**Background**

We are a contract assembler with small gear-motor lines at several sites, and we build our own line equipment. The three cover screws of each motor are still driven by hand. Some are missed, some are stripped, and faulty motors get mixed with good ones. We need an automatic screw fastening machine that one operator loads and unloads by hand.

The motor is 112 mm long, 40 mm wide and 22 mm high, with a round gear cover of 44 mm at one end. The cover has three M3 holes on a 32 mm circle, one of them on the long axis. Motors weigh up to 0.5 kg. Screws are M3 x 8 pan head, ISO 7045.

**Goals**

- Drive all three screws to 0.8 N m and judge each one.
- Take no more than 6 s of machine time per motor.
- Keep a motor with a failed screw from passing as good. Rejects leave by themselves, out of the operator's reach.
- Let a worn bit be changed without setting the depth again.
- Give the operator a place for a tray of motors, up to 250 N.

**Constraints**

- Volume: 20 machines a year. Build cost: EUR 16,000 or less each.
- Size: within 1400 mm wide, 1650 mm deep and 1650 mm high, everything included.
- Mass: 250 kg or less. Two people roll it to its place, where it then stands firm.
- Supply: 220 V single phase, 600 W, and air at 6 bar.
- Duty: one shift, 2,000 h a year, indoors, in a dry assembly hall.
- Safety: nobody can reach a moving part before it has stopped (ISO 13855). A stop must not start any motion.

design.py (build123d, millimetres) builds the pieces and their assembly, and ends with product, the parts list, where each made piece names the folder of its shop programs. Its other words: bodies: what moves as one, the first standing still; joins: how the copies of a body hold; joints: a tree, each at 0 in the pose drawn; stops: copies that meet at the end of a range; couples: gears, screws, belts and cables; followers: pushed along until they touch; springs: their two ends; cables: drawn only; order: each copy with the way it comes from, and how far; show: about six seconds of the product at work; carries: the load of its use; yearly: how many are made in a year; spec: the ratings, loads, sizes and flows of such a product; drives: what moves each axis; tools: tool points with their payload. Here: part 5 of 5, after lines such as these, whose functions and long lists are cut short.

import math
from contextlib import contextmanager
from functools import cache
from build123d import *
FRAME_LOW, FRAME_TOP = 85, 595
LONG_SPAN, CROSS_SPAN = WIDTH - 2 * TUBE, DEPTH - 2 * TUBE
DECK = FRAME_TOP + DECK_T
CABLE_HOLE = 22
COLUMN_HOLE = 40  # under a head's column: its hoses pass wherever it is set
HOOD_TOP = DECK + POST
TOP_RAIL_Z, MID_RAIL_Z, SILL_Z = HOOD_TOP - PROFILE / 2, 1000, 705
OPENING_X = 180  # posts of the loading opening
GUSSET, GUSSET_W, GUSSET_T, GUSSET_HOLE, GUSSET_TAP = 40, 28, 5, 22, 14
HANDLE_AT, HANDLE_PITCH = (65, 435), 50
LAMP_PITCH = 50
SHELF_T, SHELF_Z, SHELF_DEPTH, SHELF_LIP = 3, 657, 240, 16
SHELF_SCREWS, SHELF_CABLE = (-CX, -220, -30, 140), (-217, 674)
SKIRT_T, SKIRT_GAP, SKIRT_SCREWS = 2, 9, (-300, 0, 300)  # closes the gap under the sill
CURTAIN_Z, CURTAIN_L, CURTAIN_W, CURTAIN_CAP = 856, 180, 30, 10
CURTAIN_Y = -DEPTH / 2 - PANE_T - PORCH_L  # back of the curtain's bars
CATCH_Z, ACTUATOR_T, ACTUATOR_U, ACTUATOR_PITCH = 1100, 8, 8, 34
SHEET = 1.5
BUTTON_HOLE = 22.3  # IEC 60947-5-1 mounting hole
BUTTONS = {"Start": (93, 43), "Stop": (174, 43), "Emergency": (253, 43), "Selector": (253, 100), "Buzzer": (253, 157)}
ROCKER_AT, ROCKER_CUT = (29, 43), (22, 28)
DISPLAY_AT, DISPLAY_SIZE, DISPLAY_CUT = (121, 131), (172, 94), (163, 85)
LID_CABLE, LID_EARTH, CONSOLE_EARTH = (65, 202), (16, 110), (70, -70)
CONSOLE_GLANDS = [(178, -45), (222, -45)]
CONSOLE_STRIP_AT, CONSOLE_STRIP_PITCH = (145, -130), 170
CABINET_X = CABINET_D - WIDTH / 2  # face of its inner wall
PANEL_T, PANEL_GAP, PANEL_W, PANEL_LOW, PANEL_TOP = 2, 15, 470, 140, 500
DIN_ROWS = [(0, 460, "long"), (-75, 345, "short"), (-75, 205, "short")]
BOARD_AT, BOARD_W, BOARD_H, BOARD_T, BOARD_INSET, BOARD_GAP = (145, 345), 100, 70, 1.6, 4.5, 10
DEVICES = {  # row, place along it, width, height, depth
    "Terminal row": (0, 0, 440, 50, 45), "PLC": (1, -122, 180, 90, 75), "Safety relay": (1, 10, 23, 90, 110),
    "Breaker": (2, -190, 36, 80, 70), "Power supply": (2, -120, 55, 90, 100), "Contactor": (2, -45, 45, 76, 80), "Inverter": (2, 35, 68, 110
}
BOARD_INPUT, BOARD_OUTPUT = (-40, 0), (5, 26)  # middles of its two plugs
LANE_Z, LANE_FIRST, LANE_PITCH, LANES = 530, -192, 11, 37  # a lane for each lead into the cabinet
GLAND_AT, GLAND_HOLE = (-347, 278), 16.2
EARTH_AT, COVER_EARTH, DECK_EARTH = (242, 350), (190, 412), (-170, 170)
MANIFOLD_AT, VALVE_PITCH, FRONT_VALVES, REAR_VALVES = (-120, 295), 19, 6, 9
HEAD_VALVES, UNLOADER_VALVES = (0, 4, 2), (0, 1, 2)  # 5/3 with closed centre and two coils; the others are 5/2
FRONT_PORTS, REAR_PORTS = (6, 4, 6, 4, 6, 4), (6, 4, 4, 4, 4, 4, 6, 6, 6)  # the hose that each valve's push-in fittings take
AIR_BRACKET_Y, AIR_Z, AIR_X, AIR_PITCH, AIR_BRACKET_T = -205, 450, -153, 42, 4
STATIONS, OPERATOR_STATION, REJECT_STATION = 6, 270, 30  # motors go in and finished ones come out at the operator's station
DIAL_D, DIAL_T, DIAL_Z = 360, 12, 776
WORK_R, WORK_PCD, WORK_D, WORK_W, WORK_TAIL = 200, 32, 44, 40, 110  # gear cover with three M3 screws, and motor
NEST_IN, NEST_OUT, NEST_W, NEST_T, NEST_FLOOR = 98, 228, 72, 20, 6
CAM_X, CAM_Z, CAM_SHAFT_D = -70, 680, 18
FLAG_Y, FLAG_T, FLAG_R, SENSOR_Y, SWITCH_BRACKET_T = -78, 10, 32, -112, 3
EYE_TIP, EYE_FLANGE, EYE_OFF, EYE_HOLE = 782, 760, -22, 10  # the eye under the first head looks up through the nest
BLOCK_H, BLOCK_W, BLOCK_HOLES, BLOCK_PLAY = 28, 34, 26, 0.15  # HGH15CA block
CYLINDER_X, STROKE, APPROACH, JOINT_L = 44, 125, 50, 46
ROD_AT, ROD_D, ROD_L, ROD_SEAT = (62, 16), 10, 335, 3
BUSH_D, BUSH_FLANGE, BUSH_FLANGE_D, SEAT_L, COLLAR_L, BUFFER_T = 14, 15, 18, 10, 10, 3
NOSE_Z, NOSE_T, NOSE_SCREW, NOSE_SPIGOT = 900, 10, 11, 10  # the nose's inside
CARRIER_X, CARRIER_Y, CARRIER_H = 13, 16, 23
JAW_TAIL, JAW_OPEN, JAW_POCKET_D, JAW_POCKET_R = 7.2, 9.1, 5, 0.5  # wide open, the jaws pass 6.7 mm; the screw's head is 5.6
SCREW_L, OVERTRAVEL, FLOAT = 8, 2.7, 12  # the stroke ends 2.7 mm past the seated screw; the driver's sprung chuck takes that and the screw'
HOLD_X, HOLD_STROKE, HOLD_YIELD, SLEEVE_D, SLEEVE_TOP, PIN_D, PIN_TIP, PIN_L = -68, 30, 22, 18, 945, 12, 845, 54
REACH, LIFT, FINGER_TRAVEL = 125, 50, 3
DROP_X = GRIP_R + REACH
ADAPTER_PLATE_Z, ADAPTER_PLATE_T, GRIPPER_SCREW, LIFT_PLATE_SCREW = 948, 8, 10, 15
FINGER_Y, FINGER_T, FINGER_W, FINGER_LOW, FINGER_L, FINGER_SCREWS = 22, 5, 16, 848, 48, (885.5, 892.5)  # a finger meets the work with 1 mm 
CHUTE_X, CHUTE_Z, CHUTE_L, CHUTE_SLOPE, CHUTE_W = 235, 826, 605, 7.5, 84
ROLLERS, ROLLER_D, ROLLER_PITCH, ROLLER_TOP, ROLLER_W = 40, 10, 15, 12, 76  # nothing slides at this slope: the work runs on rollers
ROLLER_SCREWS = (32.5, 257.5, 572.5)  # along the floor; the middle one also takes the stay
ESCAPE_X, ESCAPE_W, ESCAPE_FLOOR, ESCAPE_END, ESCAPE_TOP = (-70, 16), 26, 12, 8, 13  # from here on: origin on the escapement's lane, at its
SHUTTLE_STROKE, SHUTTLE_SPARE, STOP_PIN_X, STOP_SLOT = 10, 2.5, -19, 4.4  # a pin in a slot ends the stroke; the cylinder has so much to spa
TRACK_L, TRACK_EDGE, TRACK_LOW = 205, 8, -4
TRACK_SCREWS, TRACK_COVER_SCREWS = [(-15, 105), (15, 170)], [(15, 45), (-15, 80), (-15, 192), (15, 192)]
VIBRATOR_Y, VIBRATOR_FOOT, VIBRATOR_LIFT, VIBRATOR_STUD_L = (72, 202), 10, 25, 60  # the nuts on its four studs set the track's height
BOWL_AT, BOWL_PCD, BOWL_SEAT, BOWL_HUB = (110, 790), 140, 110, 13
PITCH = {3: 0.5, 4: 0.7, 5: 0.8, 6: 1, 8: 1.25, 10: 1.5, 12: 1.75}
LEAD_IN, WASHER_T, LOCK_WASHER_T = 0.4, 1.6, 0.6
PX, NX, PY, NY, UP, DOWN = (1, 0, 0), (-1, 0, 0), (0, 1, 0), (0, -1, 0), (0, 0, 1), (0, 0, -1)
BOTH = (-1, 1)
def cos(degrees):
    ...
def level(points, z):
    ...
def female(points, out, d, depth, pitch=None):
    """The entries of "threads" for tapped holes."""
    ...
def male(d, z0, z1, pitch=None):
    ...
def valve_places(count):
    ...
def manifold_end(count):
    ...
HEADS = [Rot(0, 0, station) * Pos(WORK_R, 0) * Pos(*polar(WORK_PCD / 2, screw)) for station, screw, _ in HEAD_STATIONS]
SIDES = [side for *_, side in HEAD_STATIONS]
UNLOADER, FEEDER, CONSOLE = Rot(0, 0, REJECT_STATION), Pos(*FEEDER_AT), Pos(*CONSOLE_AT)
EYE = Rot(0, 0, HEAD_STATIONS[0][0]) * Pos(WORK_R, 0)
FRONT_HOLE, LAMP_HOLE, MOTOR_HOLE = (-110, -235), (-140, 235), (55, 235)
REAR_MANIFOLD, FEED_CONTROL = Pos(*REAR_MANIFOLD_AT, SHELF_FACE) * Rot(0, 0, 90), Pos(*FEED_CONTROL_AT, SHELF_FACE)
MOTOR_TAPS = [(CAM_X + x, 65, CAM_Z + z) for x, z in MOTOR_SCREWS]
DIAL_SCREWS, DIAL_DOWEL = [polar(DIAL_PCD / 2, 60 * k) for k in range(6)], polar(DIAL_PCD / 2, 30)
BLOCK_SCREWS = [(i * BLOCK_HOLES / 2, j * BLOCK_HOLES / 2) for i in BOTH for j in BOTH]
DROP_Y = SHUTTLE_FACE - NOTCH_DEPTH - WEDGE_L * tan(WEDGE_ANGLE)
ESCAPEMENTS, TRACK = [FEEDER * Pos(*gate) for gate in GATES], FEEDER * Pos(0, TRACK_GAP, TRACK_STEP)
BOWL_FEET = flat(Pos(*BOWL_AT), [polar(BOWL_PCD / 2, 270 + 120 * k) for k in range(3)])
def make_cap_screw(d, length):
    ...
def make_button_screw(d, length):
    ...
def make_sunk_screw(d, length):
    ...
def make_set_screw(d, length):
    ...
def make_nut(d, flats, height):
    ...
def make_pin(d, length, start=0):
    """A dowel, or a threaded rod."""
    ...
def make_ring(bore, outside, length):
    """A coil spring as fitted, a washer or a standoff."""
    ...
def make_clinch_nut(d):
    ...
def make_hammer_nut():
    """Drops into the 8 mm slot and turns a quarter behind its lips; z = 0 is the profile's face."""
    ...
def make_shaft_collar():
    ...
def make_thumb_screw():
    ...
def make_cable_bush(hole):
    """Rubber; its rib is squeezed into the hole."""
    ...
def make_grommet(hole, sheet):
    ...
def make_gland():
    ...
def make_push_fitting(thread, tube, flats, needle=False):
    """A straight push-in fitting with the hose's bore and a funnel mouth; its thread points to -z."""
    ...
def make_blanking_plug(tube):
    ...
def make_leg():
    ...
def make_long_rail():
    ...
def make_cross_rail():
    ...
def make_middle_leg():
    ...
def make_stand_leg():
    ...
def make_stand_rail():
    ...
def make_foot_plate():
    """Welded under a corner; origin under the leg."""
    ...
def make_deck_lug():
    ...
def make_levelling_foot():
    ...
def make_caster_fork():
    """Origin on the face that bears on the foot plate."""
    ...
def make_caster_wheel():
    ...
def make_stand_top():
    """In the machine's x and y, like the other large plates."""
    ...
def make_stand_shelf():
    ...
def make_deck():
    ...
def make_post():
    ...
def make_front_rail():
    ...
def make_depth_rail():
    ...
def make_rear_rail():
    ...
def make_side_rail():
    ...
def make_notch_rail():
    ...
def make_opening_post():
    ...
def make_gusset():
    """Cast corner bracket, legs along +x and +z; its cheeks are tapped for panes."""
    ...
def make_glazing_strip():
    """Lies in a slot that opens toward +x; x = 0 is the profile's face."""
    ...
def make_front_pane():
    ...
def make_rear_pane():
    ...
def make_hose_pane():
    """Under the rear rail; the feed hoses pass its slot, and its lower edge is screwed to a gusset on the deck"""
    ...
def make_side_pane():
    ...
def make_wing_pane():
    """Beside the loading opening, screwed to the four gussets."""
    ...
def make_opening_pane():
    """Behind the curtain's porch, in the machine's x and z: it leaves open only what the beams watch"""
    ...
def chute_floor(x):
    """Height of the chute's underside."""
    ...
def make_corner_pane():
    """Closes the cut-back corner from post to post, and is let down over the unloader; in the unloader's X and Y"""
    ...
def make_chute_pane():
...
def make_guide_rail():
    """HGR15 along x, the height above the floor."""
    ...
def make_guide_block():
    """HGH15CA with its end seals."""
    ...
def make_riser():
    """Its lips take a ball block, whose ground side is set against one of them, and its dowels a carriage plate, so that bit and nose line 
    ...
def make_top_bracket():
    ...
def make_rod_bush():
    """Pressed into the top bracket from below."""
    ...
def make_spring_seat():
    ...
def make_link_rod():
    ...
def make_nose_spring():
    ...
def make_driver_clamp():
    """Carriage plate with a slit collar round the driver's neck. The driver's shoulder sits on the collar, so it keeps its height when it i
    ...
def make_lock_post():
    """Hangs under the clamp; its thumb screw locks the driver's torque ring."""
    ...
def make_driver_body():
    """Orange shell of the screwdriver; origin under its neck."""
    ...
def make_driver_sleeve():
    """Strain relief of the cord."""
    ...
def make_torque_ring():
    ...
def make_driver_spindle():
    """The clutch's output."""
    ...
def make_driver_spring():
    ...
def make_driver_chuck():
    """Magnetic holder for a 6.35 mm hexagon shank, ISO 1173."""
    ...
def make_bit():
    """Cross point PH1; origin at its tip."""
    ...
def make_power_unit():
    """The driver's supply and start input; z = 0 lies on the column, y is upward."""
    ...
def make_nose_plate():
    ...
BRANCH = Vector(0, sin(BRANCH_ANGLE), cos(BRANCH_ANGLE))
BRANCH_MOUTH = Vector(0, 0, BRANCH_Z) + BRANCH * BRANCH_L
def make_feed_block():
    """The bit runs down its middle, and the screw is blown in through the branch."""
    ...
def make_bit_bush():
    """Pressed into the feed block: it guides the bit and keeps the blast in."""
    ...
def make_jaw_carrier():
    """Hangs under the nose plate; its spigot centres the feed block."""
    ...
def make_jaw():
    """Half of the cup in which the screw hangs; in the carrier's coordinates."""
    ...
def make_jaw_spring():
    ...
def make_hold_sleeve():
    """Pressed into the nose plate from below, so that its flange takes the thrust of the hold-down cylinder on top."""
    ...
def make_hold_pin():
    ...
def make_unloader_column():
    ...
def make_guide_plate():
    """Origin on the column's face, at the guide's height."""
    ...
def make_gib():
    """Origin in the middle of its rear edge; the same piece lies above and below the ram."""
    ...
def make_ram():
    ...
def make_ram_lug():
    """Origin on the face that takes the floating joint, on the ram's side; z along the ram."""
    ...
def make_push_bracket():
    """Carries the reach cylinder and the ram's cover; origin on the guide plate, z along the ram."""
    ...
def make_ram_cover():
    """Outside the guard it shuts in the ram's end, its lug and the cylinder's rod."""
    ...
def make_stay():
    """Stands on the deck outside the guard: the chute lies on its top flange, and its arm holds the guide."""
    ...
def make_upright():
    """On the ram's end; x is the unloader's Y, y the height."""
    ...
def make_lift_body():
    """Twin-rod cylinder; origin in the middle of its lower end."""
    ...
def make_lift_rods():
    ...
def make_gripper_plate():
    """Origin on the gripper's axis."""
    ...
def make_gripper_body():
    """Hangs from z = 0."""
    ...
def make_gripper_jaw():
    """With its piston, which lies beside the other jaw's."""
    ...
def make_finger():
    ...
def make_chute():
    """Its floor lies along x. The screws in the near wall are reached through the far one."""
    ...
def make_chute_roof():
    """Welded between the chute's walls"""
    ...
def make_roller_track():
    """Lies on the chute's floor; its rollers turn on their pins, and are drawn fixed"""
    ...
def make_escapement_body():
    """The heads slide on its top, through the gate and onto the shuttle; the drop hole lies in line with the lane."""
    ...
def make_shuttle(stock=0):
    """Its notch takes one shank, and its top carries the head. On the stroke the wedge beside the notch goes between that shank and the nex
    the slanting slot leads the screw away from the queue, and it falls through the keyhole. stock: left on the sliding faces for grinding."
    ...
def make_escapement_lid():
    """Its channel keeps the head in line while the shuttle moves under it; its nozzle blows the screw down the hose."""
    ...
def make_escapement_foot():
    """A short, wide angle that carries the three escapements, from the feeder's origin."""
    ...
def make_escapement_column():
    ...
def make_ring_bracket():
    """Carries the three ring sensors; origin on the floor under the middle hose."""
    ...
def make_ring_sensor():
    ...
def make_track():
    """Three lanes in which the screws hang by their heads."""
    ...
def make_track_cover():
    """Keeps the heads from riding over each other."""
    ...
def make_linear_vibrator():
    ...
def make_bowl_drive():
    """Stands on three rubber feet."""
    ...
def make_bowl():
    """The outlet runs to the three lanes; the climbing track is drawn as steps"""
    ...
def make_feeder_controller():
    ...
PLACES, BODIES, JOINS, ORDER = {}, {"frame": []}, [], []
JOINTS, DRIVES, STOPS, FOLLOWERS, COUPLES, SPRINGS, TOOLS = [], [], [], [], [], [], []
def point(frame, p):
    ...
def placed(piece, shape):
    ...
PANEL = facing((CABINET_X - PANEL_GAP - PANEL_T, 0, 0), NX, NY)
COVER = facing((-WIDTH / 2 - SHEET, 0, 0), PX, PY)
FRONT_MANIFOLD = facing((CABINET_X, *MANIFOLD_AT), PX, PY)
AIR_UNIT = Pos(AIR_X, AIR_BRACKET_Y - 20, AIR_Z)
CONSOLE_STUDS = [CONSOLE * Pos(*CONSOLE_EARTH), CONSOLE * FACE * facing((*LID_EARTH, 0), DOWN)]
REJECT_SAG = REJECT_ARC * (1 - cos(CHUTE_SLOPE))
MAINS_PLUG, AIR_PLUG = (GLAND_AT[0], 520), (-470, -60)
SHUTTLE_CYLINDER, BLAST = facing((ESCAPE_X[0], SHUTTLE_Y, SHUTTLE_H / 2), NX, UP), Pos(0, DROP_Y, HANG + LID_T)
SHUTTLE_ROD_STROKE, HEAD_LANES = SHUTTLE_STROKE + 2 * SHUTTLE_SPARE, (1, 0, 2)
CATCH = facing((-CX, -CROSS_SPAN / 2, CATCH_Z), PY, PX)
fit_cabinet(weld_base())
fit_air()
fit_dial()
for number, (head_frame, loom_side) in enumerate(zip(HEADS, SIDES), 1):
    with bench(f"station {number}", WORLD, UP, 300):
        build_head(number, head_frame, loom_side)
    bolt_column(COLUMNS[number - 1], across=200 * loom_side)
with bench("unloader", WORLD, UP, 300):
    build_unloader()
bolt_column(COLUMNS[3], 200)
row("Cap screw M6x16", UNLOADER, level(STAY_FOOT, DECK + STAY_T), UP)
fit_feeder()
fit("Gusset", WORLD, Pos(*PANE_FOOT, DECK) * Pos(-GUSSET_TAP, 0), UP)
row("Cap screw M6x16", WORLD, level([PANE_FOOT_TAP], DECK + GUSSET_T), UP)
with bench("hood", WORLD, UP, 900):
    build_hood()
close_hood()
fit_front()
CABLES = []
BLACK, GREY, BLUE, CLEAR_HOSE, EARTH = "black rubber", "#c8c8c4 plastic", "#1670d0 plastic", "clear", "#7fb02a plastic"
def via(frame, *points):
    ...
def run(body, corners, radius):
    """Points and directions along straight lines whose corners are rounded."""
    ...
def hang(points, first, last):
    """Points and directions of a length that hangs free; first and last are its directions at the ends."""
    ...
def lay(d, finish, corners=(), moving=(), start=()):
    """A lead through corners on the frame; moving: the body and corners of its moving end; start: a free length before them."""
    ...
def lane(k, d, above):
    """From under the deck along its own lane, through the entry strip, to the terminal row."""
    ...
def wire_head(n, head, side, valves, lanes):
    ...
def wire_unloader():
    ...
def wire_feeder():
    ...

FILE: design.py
def wire_base():
    start = via(FRONT_MANIFOLD, (valve_places(FRONT_VALVES)[-1] + 10, 64, 21))[0]
    up = Vector(-190, -15, start.Z + 20)
    lay(8, GREY, [start, (start.X, up.Y, start.Z), up, *lane(22, 8, up)])
    inlet, outlet, coil, switch = via(AIR_UNIT, (-59, 0, 0), (2 * AIR_PITCH + 39, 0, 0), (2 * AIR_PITCH, 0, 50), (2 * AIR_PITCH, -27, 12))
    lay(4, BLACK, [coil, *lane(1, 4, coil)])  # dump valve
    lay(4, BLACK, [switch, *lane(2, 4, switch)])  # pressure switch
    feed, tap = via(FRONT_MANIFOLD, *[(k * (manifold_end(FRONT_VALVES) + 18), 0, 8) for k in BOTH])
    loop = [(-262, -262, 466), (-256, -302, 430), (-226, -285, 368), (-215, -258, 285), (-234, -238, 195), (-276, -222, 100), (-335, -160, 18), (-400, -85, 8)]
    lay(8, BLUE, start=hang([inlet, *loop, (*AIR_PLUG, 8)], NX, NX))  # supply
    loop = [(4, -212, 425), (-35, -190, 398), (-165, -194, 375), (-218, -236, 362), (-258, -270, 330), (-284, -250, 299)]
    lay(8, BLUE, start=hang([outlet, *loop, feed], PX, PY))  # service unit to the front manifold
    rear = via(REAR_MANIFOLD, (-manifold_end(REAR_VALVES) - 18, 0, 8))[0]
    lay(8, BLUE, [tap, (tap.X, 230, tap.Z), (rear.X, 230, 150), (rear.X, 340, rear.Z), rear])
    for dx, d, k in ((-3, 8, 23), (5, 5, 3)):  # dial motor, and its brake
        down = Vector(MOTOR_HOLE[0] + dx, MOTOR_HOLE[1], CAM_Z + 40)
        lay(d, BLACK, [(down.X, 197, down.Z), down, *lane(k, d, down)])
    x, y = FRONT_HOLE
    z = CAM_Z + FLAG_R - 7
    down = Vector(x + 4, y + 2, z)
    lay(4, BLACK, [(CAM_X, FLAG_Y - FLAG_T - 58, z), (CAM_X, -190, z), down, *lane(8, 4, down)])  # dwell switch
    start = via(EYE, (0, 0, EYE_TIP - 56))[0]
    lay(4, BLACK, [start, *lane(32, 4, start)])  # part eye
    low, down = CURTAIN_Z - CURTAIN_L / 2 - CURTAIN_CAP, Vector(x - 4, y + 2, SHELF_CABLE[1])
    lay(4, BLACK, [(-OPENING_X, CURTAIN_Y - 18, low), (-OPENING_X, CURTAIN_Y - 18, low - 24), (-OPENING_X, -335, low - 24), (SHELF_CABLE[0], -335, down.Z), (SHELF_CABLE[0], down.Y, down.Z), down, *lane(9, 4, down)])  # curtain's emitter
    start, down = via(CATCH, (8, 25, 8))[0], Vector(x, y - 4, DECK + 22)
    lay(4, BLACK, [start, (start.X, start.Y, down.Z + 20), (-330, -252, down.Z + 20), (x - 40, -252, down.Z), down, *lane(10, 4, down)])  # door contact
    clip_y, down = CROSS_SPAN / 2 - 6.5, Vector(*LAMP_HOLE, DECK + 30)
    lay(5, GREY, [(0, 33, HOOD_TOP - 6), (0, 120, HOOD_TOP - 6), (10, clip_y, TOP_RAIL_Z), (-385, clip_y, TOP_RAIL_Z), (-385, clip_y, down.Z), (down.X - 50, clip_y, down.Z), down, *lane(24, 5, down)])  # lamp


def wire_console():
    face, (x0, y0), top = CONSOLE * FACE, CONSOLE_STRIP_AT, SHEET + 18
    backs = [(*ROCKER_AT, -22), (*BUTTONS["Start"], -42), (*DISPLAY_AT, -32)] + [(*BUTTONS[name], -42) for name in ("Stop", "Emergency", "Selector", "Buzzer")]
    for k, (x, y, z) in zip((-66, -42, -30, 6, 18, 30, 42), backs):
        for j, finish in zip(BOTH, (BLUE, "#b3261e plastic")):
            lay(2, finish, via(face, (x, y + 5 * j, z), (x, y + 5 * j, z - 16)) + via(CONSOLE, (x0 + k, y0 + 6 * j, top + 22), (x0 + k, y0 + 6 * j, top)))
    for k, stud in zip((-18, -6), CONSOLE_STUDS):
        lay(2.5, EARTH, via(stud, (0, 2.5, 9), (0, 24, 9), (0, 36, 46)) + via(CONSOLE, (x0 + k, y0, top + 22), (x0 + k, y0, top)))
    low = CURTAIN_Z - CURTAIN_L / 2 - CURTAIN_CAP
    lay(4, BLACK, [(OPENING_X, CURTAIN_Y - 18, low), (OPENING_X, CURTAIN_Y - 18, low - 24), (OPENING_X, -363, low - 24)] + via(face, (*LID_CABLE, 24), (*LID_CABLE, -60)) + via(CONSOLE, (x0 - 54, y0, top + 25), (x0 - 54, y0, top)))  # curtain's receiver
    for k, d, number in ((-1, 8, 20), (1, 6, 21)):  # signals; mains to the rocker and back
        gland = CONSOLE_GLANDS[k > 0]
        inside = via(CONSOLE, (x0 + 60 + 6 * k, y0, top), (x0 + 60 + 6 * k, y0, top + 36), (*gland, top + 36), (*gland, -130))
        up = Vector(55 - 8 * k, -130, 400)
        sag = hang([inside[-1], (335 + 16 * k, -305, 345 + 8 * k), (260, -225, 284 + 8 * k), (150, -180, 262 + 8 * k), (64 - 8 * k, -145, 300), up], DOWN, UP)
        lay(d, GREY, [up, *lane(number, d, up)], start=run("frame", inside, 3.6 * d) + sag[1:-1])


def wire_cabinet():
    def end(name, along, side, depth):
        k, u, _, height, _ = DEVICES[name]
        return (u + along, DIN_ROWS[k][1] + side * height / 2, depth)

    def link(a, b, channel, d=4, finish=BLACK):
        lay(d, finish, via(PANEL, a, (a[0], channel, a[2]), (b[0], channel, b[2]), b))

    def riser(a, u, d=4):
        b = end("Terminal row", u, -1, 22)
        lay(d, BLACK, via(PANEL, a, (a[0], 281, a[2]), (u, 281, 22), b))

    depth = CABINET_X - PANEL_GAP - PANEL_T - GLAND_AT[0]
    breaker = via(PANEL, end("Breaker", -8, 1, depth))[0]
    lay(8, GREY, [(*MAINS_PLUG, 12), (GLAND_AT[0], 400, 12), (GLAND_AT[0], 335, GLAND_AT[1]), (GLAND_AT[0], breaker.Y, GLAND_AT[1]), breaker])  # mains cord
    link(end("Breaker", -8, -1, 25), end("Contactor", 0, -1, 25), 140)
    link(end("Breaker", 8, -1, 40), end("Power supply", 0, -1, 40), 140)
    link(end("Contactor", 12, 1, 45), end("Inverter", -20, 1, 45), 281)
    link(end("Power supply", -15, 1, 45), end("PLC", -40, -1, 45), 275, 3, GREY)
    link(end("Power supply", 15, 1, 60), end("Safety relay", 0, -1, 60), 275, 3, GREY)
    link(end("Contactor", -12, 1, 36), end("Safety relay", 0, -1, 36), 275, 3, GREY)
    link(end("Inverter", 24, 1, 65), end("Safety relay", 8, -1, 65), 280, 3, GREY)  # safe torque off
    riser(end("Breaker", 8, 1, 18), -216)
    riser(end("Contactor", -14, 1, 15), -25)
    riser(end("Inverter", 0, 1, 22), 70, 5)
    for name, along, d in (("PLC", -40, 8), ("PLC", 10, 8), ("Safety relay", 0, 6)):
        a = end(name, along, 1, 22)
        lay(d, GREY, via(PANEL, a, end("Terminal row", a[0], -1, 22)))
    top = BOARD_GAP - PANEL_T + BOARD_T + 9
    for u, v, b in ((*BOARD_INPUT, end("PLC", 60, 1, 45)), (*BOARD_OUTPUT, end("Terminal row", BOARD_AT[0] + BOARD_OUTPUT[0], -1, 22))):
        u, v = BOARD_AT[0] + u, BOARD_AT[1] + v
        lay(4, GREY, via(PANEL, (u, v, top), (u, v, b[2] + 4), (u, 412, b[2]), *([(b[0], 412, b[2])] if b[0] != u else []), b))
    a = end("Terminal row", -210, -1, 12)
    lay(3, EARTH, via(PANEL, a, (a[0], 415, 12), (-EARTH_AT[0], 395, 12), (-EARTH_AT[0], 372, -8), (-EARTH_AT[0], EARTH_AT[1] + 2.5, -8)))
    (y, z), b = COVER_EARTH, via(PANEL, end("Terminal row", -145, -1, 22))[0]
    lay(3, EARTH, via(COVER, (y - 2.5, z, 9), (y - 190, z, 9), (y - 190, z, 60)) + [(b.X, y - 110, z), (b.X, b.Y, z), b])  # long enough to set the cover down
    head = Vector(*DECK_EARTH, FRAME_TOP - LOCK_WASHER_T - 5)
    lay(3, EARTH, [head, *lane(36, 3, head)])  # the deck, and with it columns and hood; lugs aren't drawn


for number, (head_frame, loom_side, valve, lane_set) in enumerate(zip(HEADS, SIDES, HEAD_VALVES, ((11, 12, 13, 14), (15, 16, 17, 18), (19, 25, 26, 29))), 1):
    wire_head(number, head_frame, loom_side, (valve, valve + 1), lane_set)
wire_unloader()
wire_feeder()
wire_base()
wire_console()
wire_cabinet()


if __name__ == "__main__":
    assembly = Compound(children=[
        *placed("Leg", make_leg()),  # Leg
        *placed("Long rail", make_long_rail()),  # Long rail
        *placed("Middle leg", make_middle_leg()),  # Middle leg
        *placed("Cross rail", make_cross_rail()),  # Cross rail
        *placed("Stand leg", make_stand_leg()),  # Stand leg
        *placed("Stand rail", make_stand_rail()),  # Stand rail
        *placed("Stand shelf", make_stand_shelf()),  # Stand shelf
        *placed("Stand top", make_stand_top()),  # Stand top
        *placed("Foot plate", make_foot_plate()),  # Foot plate
        *placed("Deck lug", make_deck_lug()),  # Deck lug
        *placed("Deck", make_deck()),  # Deck
        *placed("Cabinet body", make_cabinet_body()),  # Cabinet body
        *placed("Cabinet end", make_cabinet_end()),  # Cabinet end
        *placed("Cabinet cover", make_cabinet_cover()),  # Cabinet cover
        *placed("Mounting plate", make_mounting_plate()),  # Mounting plate
        *placed("Relay board", make_relay_board()),  # Relay board
        *placed("Air bracket", make_air_bracket()),  # Air bracket
        *placed("Dwell flag", make_dwell_flag()),  # Dwell flag
        *placed("Switch bracket", make_switch_bracket()),  # Switch bracket
        *placed("Eye bracket", make_eye_bracket()),  # Eye bracket
        *placed("Part eye", make_proximity_switch()),  # Part eye
        *placed("Ring bracket", make_ring_bracket()),  # Ring bracket
        *placed("Ring sensor", make_ring_sensor()),  # Ring sensor
        *placed("Dial", make_dial()),  # Dial
        *placed("Nest", make_nest()),  # Nest
        *placed("Column", make_column()),  # Column
        *placed("Column foot", make_column_foot()),  # Column foot
        *placed("Back plate", make_back_plate()),  # Back plate
        *placed("Top bracket", make_top_bracket()),  # Top bracket
        *placed("Rod bush", make_rod_bush()),  # Rod bush
        *placed("Riser", make_riser()),  # Riser
        *placed("Driver clamp", make_driver_clamp()),  # Driver clamp
        *placed("Lock post", make_lock_post()),  # Lock post
        *placed("Nose plate", make_nose_plate()),  # Nose plate
        *placed("Hold-down sleeve", make_hold_sleeve()),  # Hold-down sleeve
        *placed("Hold-down pin", make_hold_pin()),  # Hold-down pin
        *placed("Jaw carrier", make_jaw_carrier()),  # Jaw carrier
        *placed("Feed block", make_feed_block()),  # Feed block
        *placed("Bit bush", make_bit_bush()),  # Bit bush
        *placed("Jaw", make_jaw()),  # Jaw
        *placed("Jaw spring", make_jaw_spring()),  # Jaw spring
        *placed("Spring seat", make_spring_seat()),  # Spring seat
        *placed("Nose spring", make_nose_spring()),  # Nose spring
        *placed("Link rod", make_link_rod()),  # Link rod
        *placed("Unloader column", make_unloader_column()),  # Unloader column
        *placed("Guide plate", make_guide_plate()),  # Guide plate
        *placed("Gib", make_gib()),  # Gib
        *placed("Push bracket", make_push_bracket()),  # Push bracket
        *placed("Ram", make_ram()),  # Ram
        *placed("Ram lug", make_ram_lug()),  # Ram lug
        *placed("Upright", make_upright()),  # Upright
        *placed("Gripper plate", make_gripper_plate()),  # Gripper plate
        *placed("Finger", make_finger()),  # Finger
        *placed("Chute", make_chute()),  # Chute
        *placed("Chute roof", make_chute_roof()),  # Chute roof
        *placed("Stay", make_stay()),  # Stay
        *placed("Ram cover", make_ram_cover()),  # Ram cover
        *placed("Escapement body", make_escapement_body()),  # Escapement body
        *placed("Shuttle", make_shuttle()),  # Shuttle
        *placed("Escapement lid", make_escapement_lid()),  # Escapement lid
        *placed("Escapement foot", make_escapement_foot()),  # Escapement foot
        *placed("Escapement column", make_escapement_column()),  # Escapement column
        *placed("Track", make_track()),  # Track
        *placed("Track cover", make_track_cover()),  # Track cover
        *placed("Post", make_post()),  # Post
        *placed("Front rail", make_front_rail()),  # Front rail
        *placed("Depth rail", make_depth_rail()),  # Depth rail
        *placed("Rear rail", make_rear_rail()),  # Rear rail
        *placed("Notch rail", make_notch_rail()),  # Notch rail
        *placed("Side rail", make_side_rail()),  # Side rail
        *placed("Opening post", make_opening_post()),  # Opening post
        *placed("Front pane", make_front_pane()),  # Front pane
        *placed("Rear pane", make_rear_pane()),  # Rear pane
        *placed("Side pane", make_side_pane()),  # Side pane
        *placed("Hose pane", make_hose_pane()),  # Hose pane
        *placed("Wing pane", make_wing_pane()),  # Wing pane
        *placed("Opening pane", make_opening_pane()),  # Opening pane
        *placed("Corner pane", make_corner_pane()),  # Corner pane
        *placed("Chute pane", make_chute_pane()),  # Chute pane
        *placed("Roof", make_roof()),  # Roof
        *placed("Door frame", make_door_frame()),  # Door frame
        *placed("Door pane", make_door_pane()),  # Door pane
        *placed("Shelf", make_shelf()),  # Shelf
        *placed("Skirt", make_skirt()),  # Skirt
        *placed("Console body", make_console_body()),  # Console body
        *placed("Console side", make_console_side()),  # Console side
        *placed("Console lid", make_console_lid()),  # Console lid
        *placed("Porch side", make_porch_side()),  # Porch side
        *placed("Porch plate", make_porch_plate()),  # Porch plate
        *placed("Hammer nut", make_hammer_nut()),  # Hammer nut
        *placed("Gusset", make_gusset()),  # Gusset
        *placed("Glazing strip", make_glazing_strip()),  # Glazing strip
        *placed("Levelling foot", make_levelling_foot()),  # Levelling foot
        *placed("Caster fork", make_caster_fork()),  # Caster fork
        *placed("Caster wheel", make_caster_wheel()),  # Caster wheel
        *placed("Entry strip", make_entry_strip()),  # Entry strip
        *placed("DIN rail long", make_din_rail("long")),  # DIN rail long
        *placed("DIN rail short", make_din_rail("short")),  # DIN rail short
        *placed("Terminal row", make_din_device("Terminal row")),  # Terminal row
        *placed("PLC", make_din_device("PLC")),  # PLC
        *placed("Safety relay", make_din_device("Safety relay")),  # Safety relay
        *placed("Breaker", make_din_device("Breaker")),  # Breaker
        *placed("Power supply", make_din_device("Power supply")),  # Power supply
        *placed("Contactor", make_din_device("Contactor")),  # Contactor
        *placed("Inverter", make_din_device("Inverter")),  # Inverter
        *placed("Mains plug", make_mains_plug()),  # Mains plug
        *placed("Valve manifold", make_manifold(FRONT_VALVES, HEAD_VALVES, FRONT_PORTS)),  # Valve manifold
        *placed("Valve coils", make_valve_coils(FRONT_VALVES)),  # Valve coils
        *placed("Valve second coil", make_second_coil()),  # Valve second coil
        *placed("Rear manifold", make_manifold(REAR_VALVES, UNLOADER_VALVES, REAR_PORTS)),  # Rear manifold
        *placed("Rear coils", make_valve_coils(REAR_VALVES)),  # Rear coils
        *placed("Rear second coil", make_second_coil()),  # Rear second coil
        *placed("Air regulator", make_air_regulator()),  # Air regulator
        *placed("Lubricator", make_lubricator()),  # Lubricator
        *placed("Dump valve", make_dump_valve()),  # Dump valve
        *placed("Pressure gauge", make_gauge()),  # Pressure gauge
        *placed("Air plug", make_air_plug()),  # Air plug
        *placed("Cable bush", make_cable_bush(CABLE_HOLE)),  # Cable bush
        *placed("Large cable bush", make_cable_bush(COLUMN_HOLE)),  # Large cable bush
        *placed("Small grommet", make_grommet(12, SKIRT_T)),  # Small grommet
        *placed("Shelf grommet", make_grommet(12, SHELF_T)),  # Shelf grommet
        *placed("Port plug", make_blanking_plug(6)),  # Port plug
        *placed("Gallery plug", make_blanking_plug(8)),  # Gallery plug
        *placed("Buffer", make_ring(ROD_D + 0.2, BUSH_FLANGE_D, BUFFER_T)),  # Buffer
        *placed("Indexer housing", make_indexer_housing()),  # Indexer housing
        *placed("Indexer output", make_indexer_output()),  # Indexer output
        *placed("Indexer cam", make_indexer_cam()),  # Indexer cam
        *placed("Gear motor", make_gear_motor()),  # Gear motor
        *placed("Gear motor sleeve", make_gear_motor_sleeve()),  # Gear motor sleeve
        *placed("Proximity switch", make_proximity_switch()),  # Proximity switch
        *placed("Workpiece", make_workpiece()),  # Workpiece
        *placed("Guide rail", make_guide_rail()),  # Guide rail
        *placed("Guide block", make_guide_block()),  # Guide block
        *placed("Pen cylinder", make_pen_cylinder()),  # Pen cylinder
        *placed("Pen cylinder rod", make_pen_rod()),  # Pen cylinder rod
        *placed("Reed switch", make_reed_switch()),  # Reed switch
        *placed("Floating joint", make_floating_joint()),  # Floating joint
        *placed("Driver body", make_driver_body()),  # Driver body
        *placed("Driver sleeve", make_driver_sleeve()),  # Driver sleeve
        *placed("Torque ring", make_torque_ring()),  # Torque ring
        *placed("Driver spindle", make_driver_spindle()),  # Driver spindle
        *placed("Driver spring", make_driver_spring()),  # Driver spring
        *placed("Driver chuck", make_driver_chuck()),  # Driver chuck
        *placed("Cord tie", make_cord_tie()),  # Cord tie
        *placed("Bit", make_bit()),  # Bit
        *placed("Thumb screw", make_thumb_screw()),  # Thumb screw
        *placed("Shaft collar", make_shaft_collar()),  # Shaft collar
        *placed("Power unit", make_power_unit()),  # Power unit
        *placed("Feed fitting", make_push_fitting(10, 8, 14)),  # Feed fitting
        *placed("Blast fitting", make_push_fitting(8, 6, 12, needle=True)),  # Blast fitting
        *placed("Hold-down cylinder", make_mini_cylinder(HOLD_STROKE)),  # Hold-down cylinder
        *placed("Hold-down rod", make_mini_rod(HOLD_STROKE)),  # Hold-down rod
        *placed("Shuttle cylinder", make_mini_cylinder(SHUTTLE_ROD_STROKE)),  # Shuttle cylinder
        *placed("Shuttle rod", make_mini_rod(SHUTTLE_ROD_STROKE)),  # Shuttle rod
        *placed("Lift cylinder", make_lift_body()),  # Lift cylinder
        *placed("Lift rods", make_lift_rods()),  # Lift rods
        *placed("Lift switch", make_slot_switch()),  # Lift switch
        *placed("Gripper body", make_gripper_body()),  # Gripper body
        *placed("Gripper jaw", make_gripper_jaw()),  # Gripper jaw
        *placed("Gripper switch", make_slot_switch()),  # Gripper switch
        *placed("Roller track", make_roller_track()),  # Roller track
        *placed("Linear vibrator", make_linear_vibrator()),  # Linear vibrator
        *placed("Bowl drive", make_bowl_drive()),  # Bowl drive
        *placed("Bowl", make_bowl()),  # Bowl
        *placed("Feeder controller", make_feeder_controller()),  # Feeder controller
        *placed("Cable clip", make_cable_clip()),  # Cable clip
        *placed("Lamp holder", make_lamp_holder()),  # Lamp holder
        *placed("Bulb", make_bulb()),  # Bulb
        *placed("Door catch", make_door_catch()),  # Door catch
        *placed("Door actuator", make_door_actuator()),  # Door actuator
        *placed("Door handle", make_door_handle()),  # Door handle
        *placed("Hinge leaf", make_hinge_leaf(1)),  # Hinge leaf
        *placed("Hinge wing", make_hinge_leaf(-1)),  # Hinge wing
        *placed("Curtain bar", make_curtain_bar()),  # Curtain bar
        *placed("Curtain window", make_curtain_window()),  # Curtain window
        *placed("Curtain cap", make_curtain_cap()),  # Curtain cap
        *placed("Console terminals", make_console_terminals()),  # Console terminals
        *placed("Text display", make_display()),  # Text display
        *placed("Display glass", make_display_glass()),  # Display glass
        *placed("Rocker body", make_rocker_body()),  # Rocker body
        *placed("Rocker", make_rocker()),  # Rocker
        *placed("Emergency label", make_ring(BUTTON_HOLE, 42, 1)),  # Emergency label
        *placed("Legend plate", make_legend_plate()),  # Legend plate
        *placed("Start bezel", make_button_bezel()),  # Start bezel
        *placed("Start knob", make_button_cap()),  # Start knob
        *placed("Stop bezel", make_button_bezel()),  # Stop bezel
        *placed("Stop knob", make_button_cap()),  # Stop knob
        *placed("Emergency bezel", make_button_bezel()),  # Emergency bezel
        *placed("Emergency knob", make_mushroom()),  # Emergency knob
        *placed("Selector bezel", make_button_bezel()),  # Selector bezel
        *placed("Selector knob", make_selector_knob()),  # Selector knob
        *placed("Buzzer lamp", make_buzzer_lamp()),  # Buzzer lamp
        *placed("Ring nut", make_ring_nut()),  # Ring nut
        *placed("Cap screw M3x6", make_cap_screw(3, 6)),  # Cap screw M3x6
        *placed("Cap screw M3x12", make_cap_screw(3, 12)),  # Cap screw M3x12
        *placed("Cap screw M4x8", make_cap_screw(4, 8)),  # Cap screw M4x8
        *placed("Cap screw M4x10", make_cap_screw(4, 10)),  # Cap screw M4x10
        *placed("Cap screw M4x12", make_cap_screw(4, 12)),  # Cap screw M4x12
        *placed("Cap screw M4x16", make_cap_screw(4, 16)),  # Cap screw M4x16
        *placed("Cap screw M4x20", make_cap_screw(4, 20)),  # Cap screw M4x20
        *placed("Cap screw M4x25", make_cap_screw(4, 25)),  # Cap screw M4x25
        *placed("Cap screw M4x35", make_cap_screw(4, 35)),  # Cap screw M4x35
        *placed("Cap screw M4x40", make_cap_screw(4, 40)),  # Cap screw M4x40
        *placed("Cap screw M5x12", make_cap_screw(5, 12)),  # Cap screw M5x12
        *placed("Cap screw M5x16", make_cap_screw(5, 16)),  # Cap screw M5x16
        *placed("Cap screw M5x20", make_cap_screw(5, 20)),  # Cap screw M5x20
        *placed("Cap screw M5x25", make_cap_screw(5, 25)),  # Cap screw M5x25
        *placed("Cap screw M6x12", make_cap_screw(6, 12)),  # Cap screw M6x12
        *placed("Cap screw M6x16", make_cap_screw(6, 16)),  # Cap screw M6x16
        *placed("Cap screw M8x16", make_cap_screw(8, 16)),  # Cap screw M8x16
        *placed("Cap screw M8x20", make_cap_screw(8, 20)),  # Cap screw M8x20
        *placed("Cap screw M8x25", make_cap_screw(8, 25)),  # Cap screw M8x25
        *placed("Button screw M4x6", make_button_screw(4, 6)),  # Button screw M4x6
        *placed("Button screw M4x8", make_button_screw(4, 8)),  # Button screw M4x8
        *placed("Button screw M4x12", make_button_screw(4, 12)),  # Button screw M4x12
        *placed("Button screw M6x12", make_button_screw(6, 12)),  # Button screw M6x12
        *placed("Button screw M6x16", make_button_screw(6, 16)),  # Button screw M6x16
        *placed("Button screw M6x20", make_button_screw(6, 20)),  # Button screw M6x20
        *placed("Button screw M8x20", make_button_screw(8, 20)),  # Button screw M8x20
        *placed("Sunk screw M6x16", make_sunk_screw(6, 16)),  # Sunk screw M6x16
        *placed("Set screw M5x6", make_set_screw(5, 6)),  # Set screw M5x6
        *placed("Set screw M5x8", make_set_screw(5, 8)),  # Set screw M5x8
        *placed("Nut M4", make_nut(4, 7, 3.2)),  # Nut M4
        *placed("Nut M5", make_nut(5, 8, 4.7)),  # Nut M5
        *placed("Nut M6", make_nut(6, 10, 5.2)),  # Nut M6
        *placed("Nut M8", make_nut(8, 13, 6.8)),  # Nut M8
        *placed("Nut M12", make_nut(12, 18, 10.8)),  # Nut M12
        *placed("Thin nut M6", make_nut(6, 10, 3)),  # Thin nut M6
        *placed("Thin nut M12", make_nut(12, 18, 6)),  # Thin nut M12
        *placed("Thin nut M16", make_nut(16, 24, 8)),  # Thin nut M16
        *placed("Washer M8", make_ring(8.4, 16, WASHER_T)),  # Washer M8
        *placed("Pane washer", make_ring(6.4, 18, WASHER_T)),  # Pane washer
        *placed("Lock washer M5", make_ring(5.3, 10, LOCK_WASHER_T)),  # Lock washer M5
        *placed("Clinch nut M4", make_clinch_nut(4)),  # Clinch nut M4
        *placed("Standoff M3x10", make_ring(3, 4.2, BOARD_GAP)),  # Standoff M3x10

        *placed("Standoff M4x15", make_ring(4, 7.1, PANEL_GAP)),  # Standoff M4x15
        *placed("Earth stud", make_pin(5, 15)),  # Earth stud
        *placed("Dowel 6x16", make_pin(6, 16)),  # Dowel 6x16
        *placed("Dowel 5x16", make_pin(5, 16)),  # Dowel 5x16
        *placed("Dowel 4x20", make_pin(4, 20)),  # Dowel 4x20
        *placed("Dowel 3x30", make_pin(3, 30)),  # Dowel 3x30
        *placed("Depth stop", make_pin(6, 112, -112)),  # Depth stop
        *placed("Vibrator stud", make_pin(8, VIBRATOR_STUD_L, -VIBRATOR_STUD_L)),  # Vibrator stud
        *placed("Cable gland", make_gland()),  # Cable gland
    ])

STEEL, DC01, STAINLESS, CRMO, SPRING = "mild steel S235", "steel DC01", "stainless steel 304", "alloy steel 42CrMo4", "spring steel"
AL6061, AL6063, BRONZE, POM, ACRYLIC = "aluminium 6061-T6", "aluminium 6063-T6", "phosphor bronze", "acetal (POM)", "acrylic"
PAINT, ALU, ZINC, YELLOW_ZINC, BLACKENED = "#c9cbc3 paint", "aluminium", "zinc steel", "#b3a66c zinc", "blackened steel"
MADE = {
    (STEEL, PAINT): ["Leg", "Long rail", "Middle leg", "Cross rail", "Stand leg", "Stand rail", "Stand top", "Foot plate", "Deck lug"],
    (DC01, PAINT): ["Stand shelf", "Cabinet body", "Cabinet end", "Cabinet cover", "Door frame", "Skirt", "Console body", "Console side", "Console lid", "Porch side", "Porch plate"],
    (AL6061, ALU): ["Deck", "Dial", "Riser", "Driver clamp", "Lock post", "Nose plate", "Hold-down sleeve", "Guide plate", "Push bracket", "Ram lug", "Upright", "Gripper plate", "Finger"],
    ("galvanised steel DX51D", ZINC): ["Mounting plate"],
    ("FR4", "green plastic"): ["Relay board"],
    (STEEL, "black paint"): ["Air bracket"],
    (STEEL, BLACKENED): ["Dwell flag", "Switch bracket", "Eye bracket", "Ring bracket"],
    (POM, "white plastic"): ["Nest", "Hold-down pin"],
    (AL6063, ALU): ["Column", "Unloader column", "Escapement column", "Post", "Front rail", "Depth rail", "Rear rail", "Notch rail", "Side rail", "Opening post"],
    (STEEL, YELLOW_ZINC): ["Column foot", "Back plate", "Top bracket", "Escapement foot", "Stay"],
    (BRONZE, "bronze"): ["Rod bush", "Spring seat", "Bit bush"],
    (CRMO, BLACKENED): ["Jaw carrier", "Feed block", "Escapement body", "Escapement lid"],
    ("tool steel O1", BLACKENED): ["Jaw"],
    (SPRING, "steel"): ["Jaw spring", "Nose spring"],
    ("hardened shaft steel", "steel"): ["Link rod"],
    (POM, "#ece0c0 plastic"): ["Gib"],
    ("steel C45", "steel"): ["Ram"],
    (STAINLESS, "stainless steel"): ["Chute", "Chute roof", "Ram cover", "Track cover", "Shelf"],
    ("tool steel O1", "steel"): ["Shuttle"],
    (CRMO, "steel"): ["Track"],
    (ACRYLIC, "clear"): ["Front pane", "Rear pane", "Side pane", "Hose pane", "Wing pane", "Opening pane", "Corner pane", "Chute pane", "Roof", "Door pane"],
}
STANDARD = {
    "Nut M4": "ISO4032 M4", "Nut M5": "ISO4032 M5", "Nut M6": "ISO4032 M6", "Nut M8": "ISO4032 M8", "Nut M12": "ISO4032 M12", "Washer M8": "ISO7089 M8",
    "Thin nut M6": "ISO4035 M6", "Thin nut M12": "ISO4035 M12x1", "Thin nut M16": "ISO4035 M16x1.5", "Clinch nut M4": "CLINCH M4",
    "Standoff M3x10": "STANDOFF M3x10", "Standoff M4x15": "STANDOFF M4x15", "Earth stud": "STUD M5x15", "Dowel 6x16": "ISO2338 6x16",
    "Dowel 5x16": "ISO2338 5x16", "Dowel 4x20": "ISO2338 4x20", "Dowel 3x30": "ISO2338 3x30", "Depth stop": "ROD M6x112", "Vibrator stud": f"ROD M8x{VIBRATOR_STUD_L}", "Cable gland": "GLAND M16",
}
SCREWS = {"Cap screw": "ISO4762", "Button screw": "ISO7380", "Sunk screw": "ISO10642", "Set screw": "ISO4026"}
DARK, LIGHT, CREAM, WHITE, RED = "black plastic", "#cfd0cc plastic", "#ddd6bd paint", "white plastic", "#e0322c plastic"
BARREL = male(22, 0, -16, 1)


def sold(name, **parts):
    """The parts of one bought unit: piece = (finish, material, grams, threads)."""
    return {piece.replace("_", " "): {"bought": name, "finish": finish, "material": material, "grams": grams, **({"threads": threads[0]} if threads else {})}
            for piece, (finish, material, grams, *threads) in parts.items()}


def mini_cylinder(piece, stroke, elbows):
    name = f"pneumatic cylinder, bore 10, stroke {stroke}, double acting, with {elbows}"
    return sold(name, **{f"{piece} cylinder": ("stainless steel", STAINLESS, 35 + stroke // 2, male(8, 0, -8, 1)), f"{piece} rod": ("chrome", STAINLESS, 10, male(4, -13, -28))})


def operator(piece, name, bezel, knob):
    return sold(name, **{f"{piece} bezel": (bezel, "PA6", 40, BARREL), f"{piece} knob": (knob, "PC", 8)})


PIECES = {
    **{name: {"folder": name.lower().replace(" ", "_").replace("-", "_"), "material": material, "finish": finish} for (material, finish), names in MADE.items() for name in names},
    **{name: {"bought": size} for name, size in STANDARD.items()},
    **{name: {"bought": name.replace(kind, standard), **({"finish": BLACKENED} if kind == "Cap screw" else {})} for name in PLACES for kind, standard in SCREWS.items() if name.startswith(kind)},
    **sold("hammer nut M6 for slot 8", Hammer_nut=(ZINC, STEEL, 4, female([(0, 0, -1)], UP, 6, 6.7))),
    **sold("cast corner bracket 40 x 40 x 28 for slot 8", Gusset=(ALU, "aluminium A380", 38, female([(GUSSET_TAP, GUSSET_W / 2, GUSSET_TAP)], PY, 4, 4) + female([(GUSSET_TAP, -GUSSET_W / 2, GUSSET_TAP)], NY, 4, 4))),
    **sold("glazing clip strip for slot 8 and 4 mm panes, 320 long", Glazing_strip=(LIGHT, "PVC", 20)),
    **sold("levelling foot M12, 64 pad", Levelling_foot=("chrome", STEEL, 260, male(12, 30, 115))),
    **sold("low machine caster, swivel, wheel 50 x 30, M12 stem, 100 kg", Caster_fork=(ZINC, STEEL, 260, male(12, 0, 20)), Caster_wheel=(DARK, "PA6", 65)),
    **sold(f"membrane cable entry strip, {LANES} leads", Entry_strip=("black rubber", "rubber EPDM", 57)),
    **sold("DIN rail 35 x 7.5, 460 long", DIN_rail_long=(ZINC, STEEL, 160)),
    **sold("DIN rail 35 x 7.5, 310 long", DIN_rail_short=(ZINC, STEEL, 110)),
    **sold("row of 84 clip-on two-level terminal blocks 2.5 mm2, 500 V 24 A", Terminal_row=(LIGHT, "PA6 V0", 900)),
    **sold("clip-on PLC 24 V DC, 32 inputs, 32 transistor outputs 0.5 A", PLC=(LIGHT, "PC-ABS V0", 800)),
    **sold("clip-on safety relay 24 V DC, three two-channel inputs, two circuits of contacts 6 A, off within 15 ms", Safety_relay=("#e8b800 plastic", "PA6 V0", 210)),
    **sold("clip-on circuit breaker 2 poles 230 V C6 with 30 mA residual trip", Breaker=(WHITE, "PA6 V0", 220)),
    **sold("clip-on power supply 230 V to 24 V DC 4 A 100 W", Power_supply=("#4a6f9c plastic", "PC V0", 420)),
    **sold("clip-on contactor 9 A, coil 24 V DC", Contactor=(LIGHT, "PA6 V0", 350)),
    **sold("clip-on frequency inverter 230 V 200 W, three-phase output 1.6 A, with safe torque off and a brake relay", Inverter=("dark grey plastic", "PC-ABS V0", 700)),
    **sold("mains plug 250 V 10 A with earth", Mains_plug=(WHITE, "PVC", 45)),
    **sold("manifold of three 5/3 closed-centre and three 5/2 solenoid valves 24 V DC 2.5 W, 8 bar, with push-in fittings: six for 6 mm hose, six for 4 mm", Valve_manifold=(CREAM, AL6061, 960), Valve_coils=(DARK, "PA6-GF30", 260), Valve_second_coil=(DARK, "PA6-GF30", 40)),
    **sold("manifold of three 5/3 closed-centre and six 5/2 solenoid valves 24 V DC 2.5 W, 8 bar, with push-in fittings: eight for 6 mm hose, ten for 4 mm", Rear_manifold=(CREAM, AL6061, 1350), Rear_coils=(DARK, "PA6-GF30", 390), Rear_second_coil=(DARK, "PA6-GF30", 40)),
    **sold("air service unit G1/4: slide valve, 40 um filter, regulator 0.5 to 8.5 bar, gauge, lubricator, soft-start dump valve 24 V DC 2.5 W, pressure switch",
           Air_regulator=(DARK, "aluminium A380", 280, female([(0, 20, 0)], PY, 5, 10) + female([(0, -20, 0)], NY, 10, 9, 1)), Lubricator=(CREAM, "aluminium A380", 220, female([(0, 20, 0)], PY, 5, 10)),
           Dump_valve=(CREAM, "aluminium A380", 300, female([(0, 20, 0)], PY, 5, 10)), Pressure_gauge=(WHITE, "ABS", 50, male(10, 0, -7, 1))),
    **sold("quick coupling plug for 8 mm air hose", Air_plug=("chrome", "brass C360", 30)),
    **sold("large washer ISO 7093 M6", Pane_washer=(ZINC, STEEL, 2.8)),
    **sold("toothed lock washer DIN 6798 A 5.3", Lock_washer_M5=(ZINC, SPRING, 0.3)),
    **sold("ribbed rubber cable bush 22 x 15", Cable_bush=("black rubber", "rubber EPDM", 3)),
    **sold("ribbed rubber cable bush 40 x 15", Large_cable_bush=("black rubber", "rubber EPDM", 6)),
    **sold("rubber grommet 12 for sheet to 2 mm", Small_grommet=("black rubber", "rubber EPDM", 1)),
    **sold("rubber grommet 12 for 3 mm sheet", Shelf_grommet=("black rubber", "rubber EPDM", 1)),
    **sold("blanking plug for a 6 mm push-in port", Port_plug=(WHITE, "PA6", 1)),
    **sold("blanking plug for an 8 mm push-in port", Gallery_plug=(WHITE, "PA6", 1)),
    **sold("self-adhesive nitrile rubber washer 10 x 18 x 3, 70 Shore A", Buffer=("black rubber", "rubber NBR", 0.6)),
    **sold("cam indexer gearbox 70DF, 6 stops, 270 degree index, for running both ways", Indexer_housing=("#3c4644 paint", "cast iron", 10500, female(MOTOR_TAPS, PY, 6, 12)),
           Indexer_output=("steel", CRMO, 3000, female(level(DIAL_SCREWS, DIAL_Z), UP, 8, 16)), Indexer_cam=("steel", CRMO, 1700)),
    **sold("worm gear motor, reducer 30:1, three-phase 220 V 120 W 1400 rpm, with spring brake 2 N m, 24 V DC 20 W", Gear_motor=("#4b5256 paint", "aluminium A380", 6400), Gear_motor_sleeve=("steel", "steel C45", 300)),
    **sold("inductive proximity switch M12 x 1, 4 mm, 24 V DC", Proximity_switch=("chrome", "brass C360", 30, male(12, 2, 42, 1))),
    **sold("photoelectric sensor M12 x 1, diffuse, blind beyond 30 mm, 24 V DC", Part_eye=("chrome", "brass C360", 30, male(12, 2, 42, 1))),
    **sold("inductive ring sensor, 10 mm bore, 24 V DC", Ring_sensor=("#e87a1e plastic", "PA6", 22)),
    "Workpiece": {"bought": "workpiece with three tapped holes M3", "finish": ZINC, "material": DC01, "grams": 230, "prop": True},
    **sold("linear guide HGH15CA: rail 310 long with two blocks", Guide_rail=("steel", "bearing steel 100Cr6", 450),
           Guide_block=("#5a4640 paint", "bearing steel 100Cr6", 180, female(level(BLOCK_SCREWS, BLOCK_H), UP, 4, 6))),
    **sold("pneumatic cylinder ISO 6432, bore 16, stroke 125, with two pilot-check throttles and two reed switches 24 V", Pen_cylinder=("stainless steel", STAINLESS, 130, male(16, 0, -18, 1.5)),
           Pen_cylinder_rod=("chrome", STAINLESS, 50, male(6, -22, -38)), Reed_switch=(DARK, "PA6", 6)),
    **sold("floating joint M6", Floating_joint=(ZINC, STEEL, 40, male(6, 0, -9) + female([(0, 0, JOINT_L)], UP, 6, 11))),
    **sold("electric screwdriver: brushless motor 30 V DC 55 W, planetary gear 15:1, clutch 0.3 to 2 N m, 1000 rpm, bit holder with magnet, sprung over 12 mm with 40 to 60 N",
           Driver_body=("#f28a1e plastic", "ABS", 480), Driver_sleeve=("black rubber", "TPE", 8), Torque_ring=(ALU, AL6061, 70),
           Driver_spindle=("steel", CRMO, 15), Driver_spring=("steel", SPRING, 7), Driver_chuck=("steel", CRMO, 45)),
    **sold("hook-and-loop cable tie, 10 wide", Cord_tie=(RED, "PA6", 1)),
    **sold("screwdriver bit PH1 x 120, 6.35 hexagon", Bit=("steel", "tool steel O1", 16)),
    **sold("knurled thumb screw M5 x 30", Thumb_screw=("stainless steel", STAINLESS, 14, male(5, 0, -30))),
    **sold("shaft collar DIN 705 A10", Shaft_collar=(ZINC, STEEL, 18, female([(10, 0, COLLAR_L / 2)], PX, 5, 5))),
    **sold("screwdriver power unit 230 V to 30 V DC 60 W, with start input and torque signal", Power_unit=(DARK, "ABS V0", 300)),
    **sold("feed hose fitting M10 x 1 for 8 x 6 hose, with funnel mouth", Feed_fitting=("chrome", "brass C360", 16, male(10, 0, -6, 1))),
    **sold("push-in fitting M8 x 1 for 6 mm hose, with needle throttle", Blast_fitting=("chrome", "brass C360", 10, male(8, 0, -6, 1))),
    **mini_cylinder("Hold-down", HOLD_STROKE, "a throttle elbow and a relieving pressure-regulator elbow set to 2 bar"),
    **mini_cylinder("Shuttle", round(SHUTTLE_ROD_STROKE), "two throttles"),
    **sold("twin-rod pneumatic cylinder, bore 10, stroke 50, with two pilot-check throttles and two reed switches 24 V", Lift_cylinder=(ALU, AL6063, 170), Lift_switch=(DARK, "PA6", 3),
           Lift_rods=("chrome", STAINLESS, 60, female([(0, k * LIFT_PLATE_SCREW, -9) for k in BOTH], DOWN, 4, 8))),
    **sold("pneumatic parallel gripper, a cylinder of bore 10 behind each jaw, stroke 6, with two reed switches 24 V", Gripper_switch=(DARK, "PA6", 3),
           Gripper_body=(ALU, AL6061, 100, female([(0, k * GRIPPER_SCREW, 0) for k in BOTH], UP, 4, 9)),
           Gripper_jaw=("steel", "stainless steel 420", 14, female([(0, FINGER_Y, z - ADAPTER_PLATE_Z) for z in FINGER_SCREWS], PY, 3, 8))),
    **sold("gravity roller track 600 x 76, acetal rollers 10 at 15 on steel pins", Roller_track=(WHITE, POM, 560, female([(x, 0, 0) for x in ROLLER_SCREWS], DOWN, 4, 8))),
    **sold("linear vibratory feeder 230 V 15 W", Linear_vibrator=("#3d6b4c paint", "cast iron", 3200, female(level(TRACK_SCREWS, TRACK_LOW), UP, 4, 11))),
    **sold("vibratory bowl feeder 240 with three outlets for M3 screws, 230 V 60 W",
           Bowl_drive=("#3d6b4c paint", "cast iron", 8000, female([(x - BOWL_AT[0], y - BOWL_AT[1], 0) for x, y in BOWL_FEET], DOWN, 6, 10) + female([(0, 0, BOWL_SEAT)], UP, 8, 16)),
           Bowl=("stainless steel", STAINLESS, 1500)),
    **sold("feeder controller 230 V, two outputs 2 A", Feeder_controller=(LIGHT, "aluminium 5052-H32", 600)),
    **sold("twist-in cable clip for slot 8", Cable_clip=("#ddd6bd plastic", "PA6", 4)),
    **sold("batten lamp holder E27 250 V 4 A", Lamp_holder=(WHITE, "PBT-GF30 V0", 60, female([(k * LAMP_PITCH / 2, 0, 0) for k in BOTH], UP, 4, 9) + female([(0, 0, -62)], DOWN, 27, 24, 3.63))),
    **sold("LED bulb E27 230 V 7 W", Bulb=(WHITE, "PC", 35, male(27, 0, -24, 3.63))),
    **sold("magnetic door catch 30 N with coded safety contact 24 V", Door_catch=(LIGHT, "PA6-GF30", 35)),
    **sold("coded actuator with keeper plate for that catch", Door_actuator=(LIGHT, "PA6-GF30", 18, female([(0, k * ACTUATOR_PITCH / 2, 0) for k in BOTH], DOWN, 4, 7))),
    **sold("bow handle, 50 between its M4 holes", Door_handle=(DARK, "PA6-GF30", 22, female([(0, k * HANDLE_PITCH / 2, 0) for k in BOTH], DOWN, 4, 10))),
    **sold("hinge 50 x 62 for slot profile", Hinge_leaf=(ZINC, "zinc", 60), Hinge_wing=(ZINC, "zinc", 50)),
    **sold("safety light curtain bar 24 V DC 3 W, 18 beams at 10, resolution 14 mm, 8 ms", Curtain_bar=("#f2b705 paint", AL6063, 190), Curtain_window=(DARK, "acrylic", 8), Curtain_cap=(DARK, "PA6-GF30", 14)),
    **sold("terminal strip, 2 x 12 ways, 250 V 15 A", Console_terminals=(DARK, "PA6 V0", 80)),
    **sold("clip-in text display OP320 with keys, 24 V DC 4 W", Text_display=(LIGHT, "ABS V0", 280), Display_glass=("#8d8b58 plastic", "glass", 12)),
    **sold("lit rocker switch, 2 poles, 250 V 16 A, snap-in", Rocker_body=(DARK, "PA6 V0", 12), Rocker=("#e8401c plastic", "PC", 3)),
    **sold("emergency stop label ring 42", Emergency_label=("#f0d010 plastic", "PVC", 2)),
    **sold("self-adhesive legend plate 25 x 10", Legend_plate=(WHITE, "PVC", 0.2)),
    **operator("Start", "push button 22 mm, green, 1 NO, 24 V", "chrome", "#12a37a plastic"),
    **operator("Stop", "push button 22 mm, red, 1 NC, 24 V", "chrome", RED),
    **operator("Emergency", "emergency stop button 22 mm, 40 head, 2 NC, 24 V", DARK, RED),
    **operator("Selector", "selector switch 22 mm, hand or automatic, 24 V", "chrome", DARK),
    **sold("buzzer lamp 22 mm, red, 24 V DC 0.5 W", Buzzer_lamp=("#f04a48 plastic", "PC", 25, BARREL)),
    **sold("ring nut M22 x 1", Ring_nut=(DARK, "PA6", 3, female([(0, 0, 8)], UP, 22, 8, 1))),
}


def each_head(**moves):
    return {f"{name.replace('_', '-')} {n}": value for name, value in moves.items() for n in (1, 2, 3)}


def all_jaws(angle):
    return {f"jaw {n}{letter}": angle for n in (1, 2, 3) for letter in "ab"}


def fingers(travel):
    return {"finger 1": travel, "finger 2": travel}


ON_SCREW = STROKE - SCREW_L - OVERTRAVEL - 4  # the bit stands just over the screw in the jaws
ON_ROLLERS = chute_floor(DROP_X) + (SHEET + ROLLER_TOP) / cos(CHUTE_SLOPE) - (DIAL_Z + DIAL_T + NEST_FLOOR) + REJECT_SAG

product = {
    "name": "Three-head rotary screw fastening machine",
    "yearly": 20,
    "pieces": PIECES,
    "bodies": BODIES,
    "joins": JOINS,
    "joints": JOINTS,
    "stops": STOPS,
    "couples": COUPLES,
    "followers": FOLLOWERS,
    "springs": SPRINGS,
    "drives": DRIVES,
    "tools": TOOLS,
    # Mains, 220 V 3 A: plug, gland, breaker C6. From the breaker: the 24 V supply and the lamp (through the console's rocker), and the contactor.
    # Behind the contactor: inverter (dial motor 0.8 A), three power units (30 V 2 A to each driver by its cord), feeder controller (bowl, linear vibrator).
    # 24 V 4 A, of which 3.4 A at most: PLC, display, curtain, relay board (starts each driver; its torque signal returns in the same lead), 15 valves of 0.1 A by the
    # two manifold leads, dump valve (from the safety relay), and the dial motor's brake, 0.85 A (from the inverter's relay), each by its own lead. No encoders or fans.
    # PLC inputs, 25 of 32: twelve reed switches (both ends of heads, reach, lift and gripper), dwell switch, part eye, three ring sensors, three torque signals,
    # pressure switch, safety relay, start, stop and selector (console lead).
    # PLC outputs, 28 of 32: 21 valve coils, three drivers, the inverter's start and reverse, the feeder's run signal, the buzzer.
    # Cycle: the operator changes the motor at the front and presses start; the dial indexes once, then heads and unloader work. The part eye's answer goes round with
    # each nest: a head over an empty or failed one stays up and keeps its screw, and only a head that has used its screw gets the next. The feeder runs 2 s after each.
    # A screw has failed if its torque signal comes before 0.8 s or after 1.3 s. The unloader then takes that motor out; for one that fails at the third head
    # the dial first steps back by one station, and forward again when the unloader is home. The buzzer sounds until then, and if the curtain is broken
    # meanwhile, the nest at the front counts as failed. The ram moves only on "lift up", the lift only on "ram in", the dial only when all are home.
    # Stops start no motion. Curtain, door contact and emergency stop go in two channels to the safety relay, which cuts the drivers, the inverter's torque,
    # the brake's coil and the coils of the 5/3 valves: the dial is braked, and heads, ram, lift and gripper stand where they are. Hold-downs and shuttles keep their state.
    # Door and emergency stop also drop the contactor and the dump valve. After a reset, start first raises lift and heads, and only then moves ram or dial.
    # The window is as high as the beams; the nearest place where a nest passes a fixed part lies 350 mm behind them, which a hand covers in 0.175 s.
    # Earth: plug, terminal row, and from there cabinet with base, cover, deck, console, its lid, dial motor and feeder.
    # Air, 6 bar: coupling, service unit with dump valve, front manifold (heads, hold-downs), rear manifold (reach, lift, gripper, three shuttles, three blasts).
    # The lubricator runs dry, since oil would make the screws stick. Each blast is throttled until its screw arrives at 5 m/s.
    "cables": CABLES,
    "order": ORDER,
    "show": [
        {"move": {"dial": 360 / STATIONS}, "seconds": 1},
        {"move": {**each_head(head=APPROACH, hold_down=HOLD_YIELD), "reach": REACH}, "seconds": 0.6},
        {"move": {**each_head(head=ON_SCREW), "lift": LIFT}, "seconds": 0.4},
        {"move": {**each_head(head=STROKE, chuck=SCREW_L + OVERTRAVEL), **all_jaws(JAW_OPEN), **fingers(FINGER_Y - WORK_W / 2)}, "seconds": 0.2},
        {"move": {**each_head(spindle=360 * SCREW_L / PITCH[3], chuck=OVERTRAVEL), "lift": 0, "reject.slide": LIFT}, "seconds": 1, "steady": True},
        {"move": {**each_head(head=APPROACH, chuck=0), "reach": 0, "reject.slide": LIFT + REJECT_SAG, "reject.turn": CHUTE_SLOPE}, "seconds": 0.8},
        {"move": {**each_head(head=0, hold_down=0), **all_jaws(0), **fingers(0)}, "seconds": 0.4},
        {"move": {**each_head(escapement=SHUTTLE_STROKE), "reject.slide": ON_ROLLERS}, "seconds": 0.4},
        {"move": each_head(escapement=0), "seconds": 0.4},
    ],
    "carries": [{"on": ["Shelf-1"], "newtons": 250}],
    "spec": {"grams": 198000, "volts": 220, "watts": 600, "flows": [
        {"of": "air", "bar": 2, "in": point(ESCAPEMENTS[1] * BLAST, (0, 0, 12)), "out": point(ESCAPEMENTS[1], (0, DROP_Y, -ESCAPE_FLOOR - 12)), "open": {"escapement 1": SHUTTLE_STROKE}, "bore": 2},
        {"of": "air", "bar": 2, "in": point(HEADS[0] * Pos(0, 0, NOSE_Z + NOSE_T), BRANCH_MOUTH + BRANCH * 12), "out": point(HEADS[0], (0, 0, NOSE_Z - CARRIER_H + 2)), "bore": 5.6},
    ]},
}
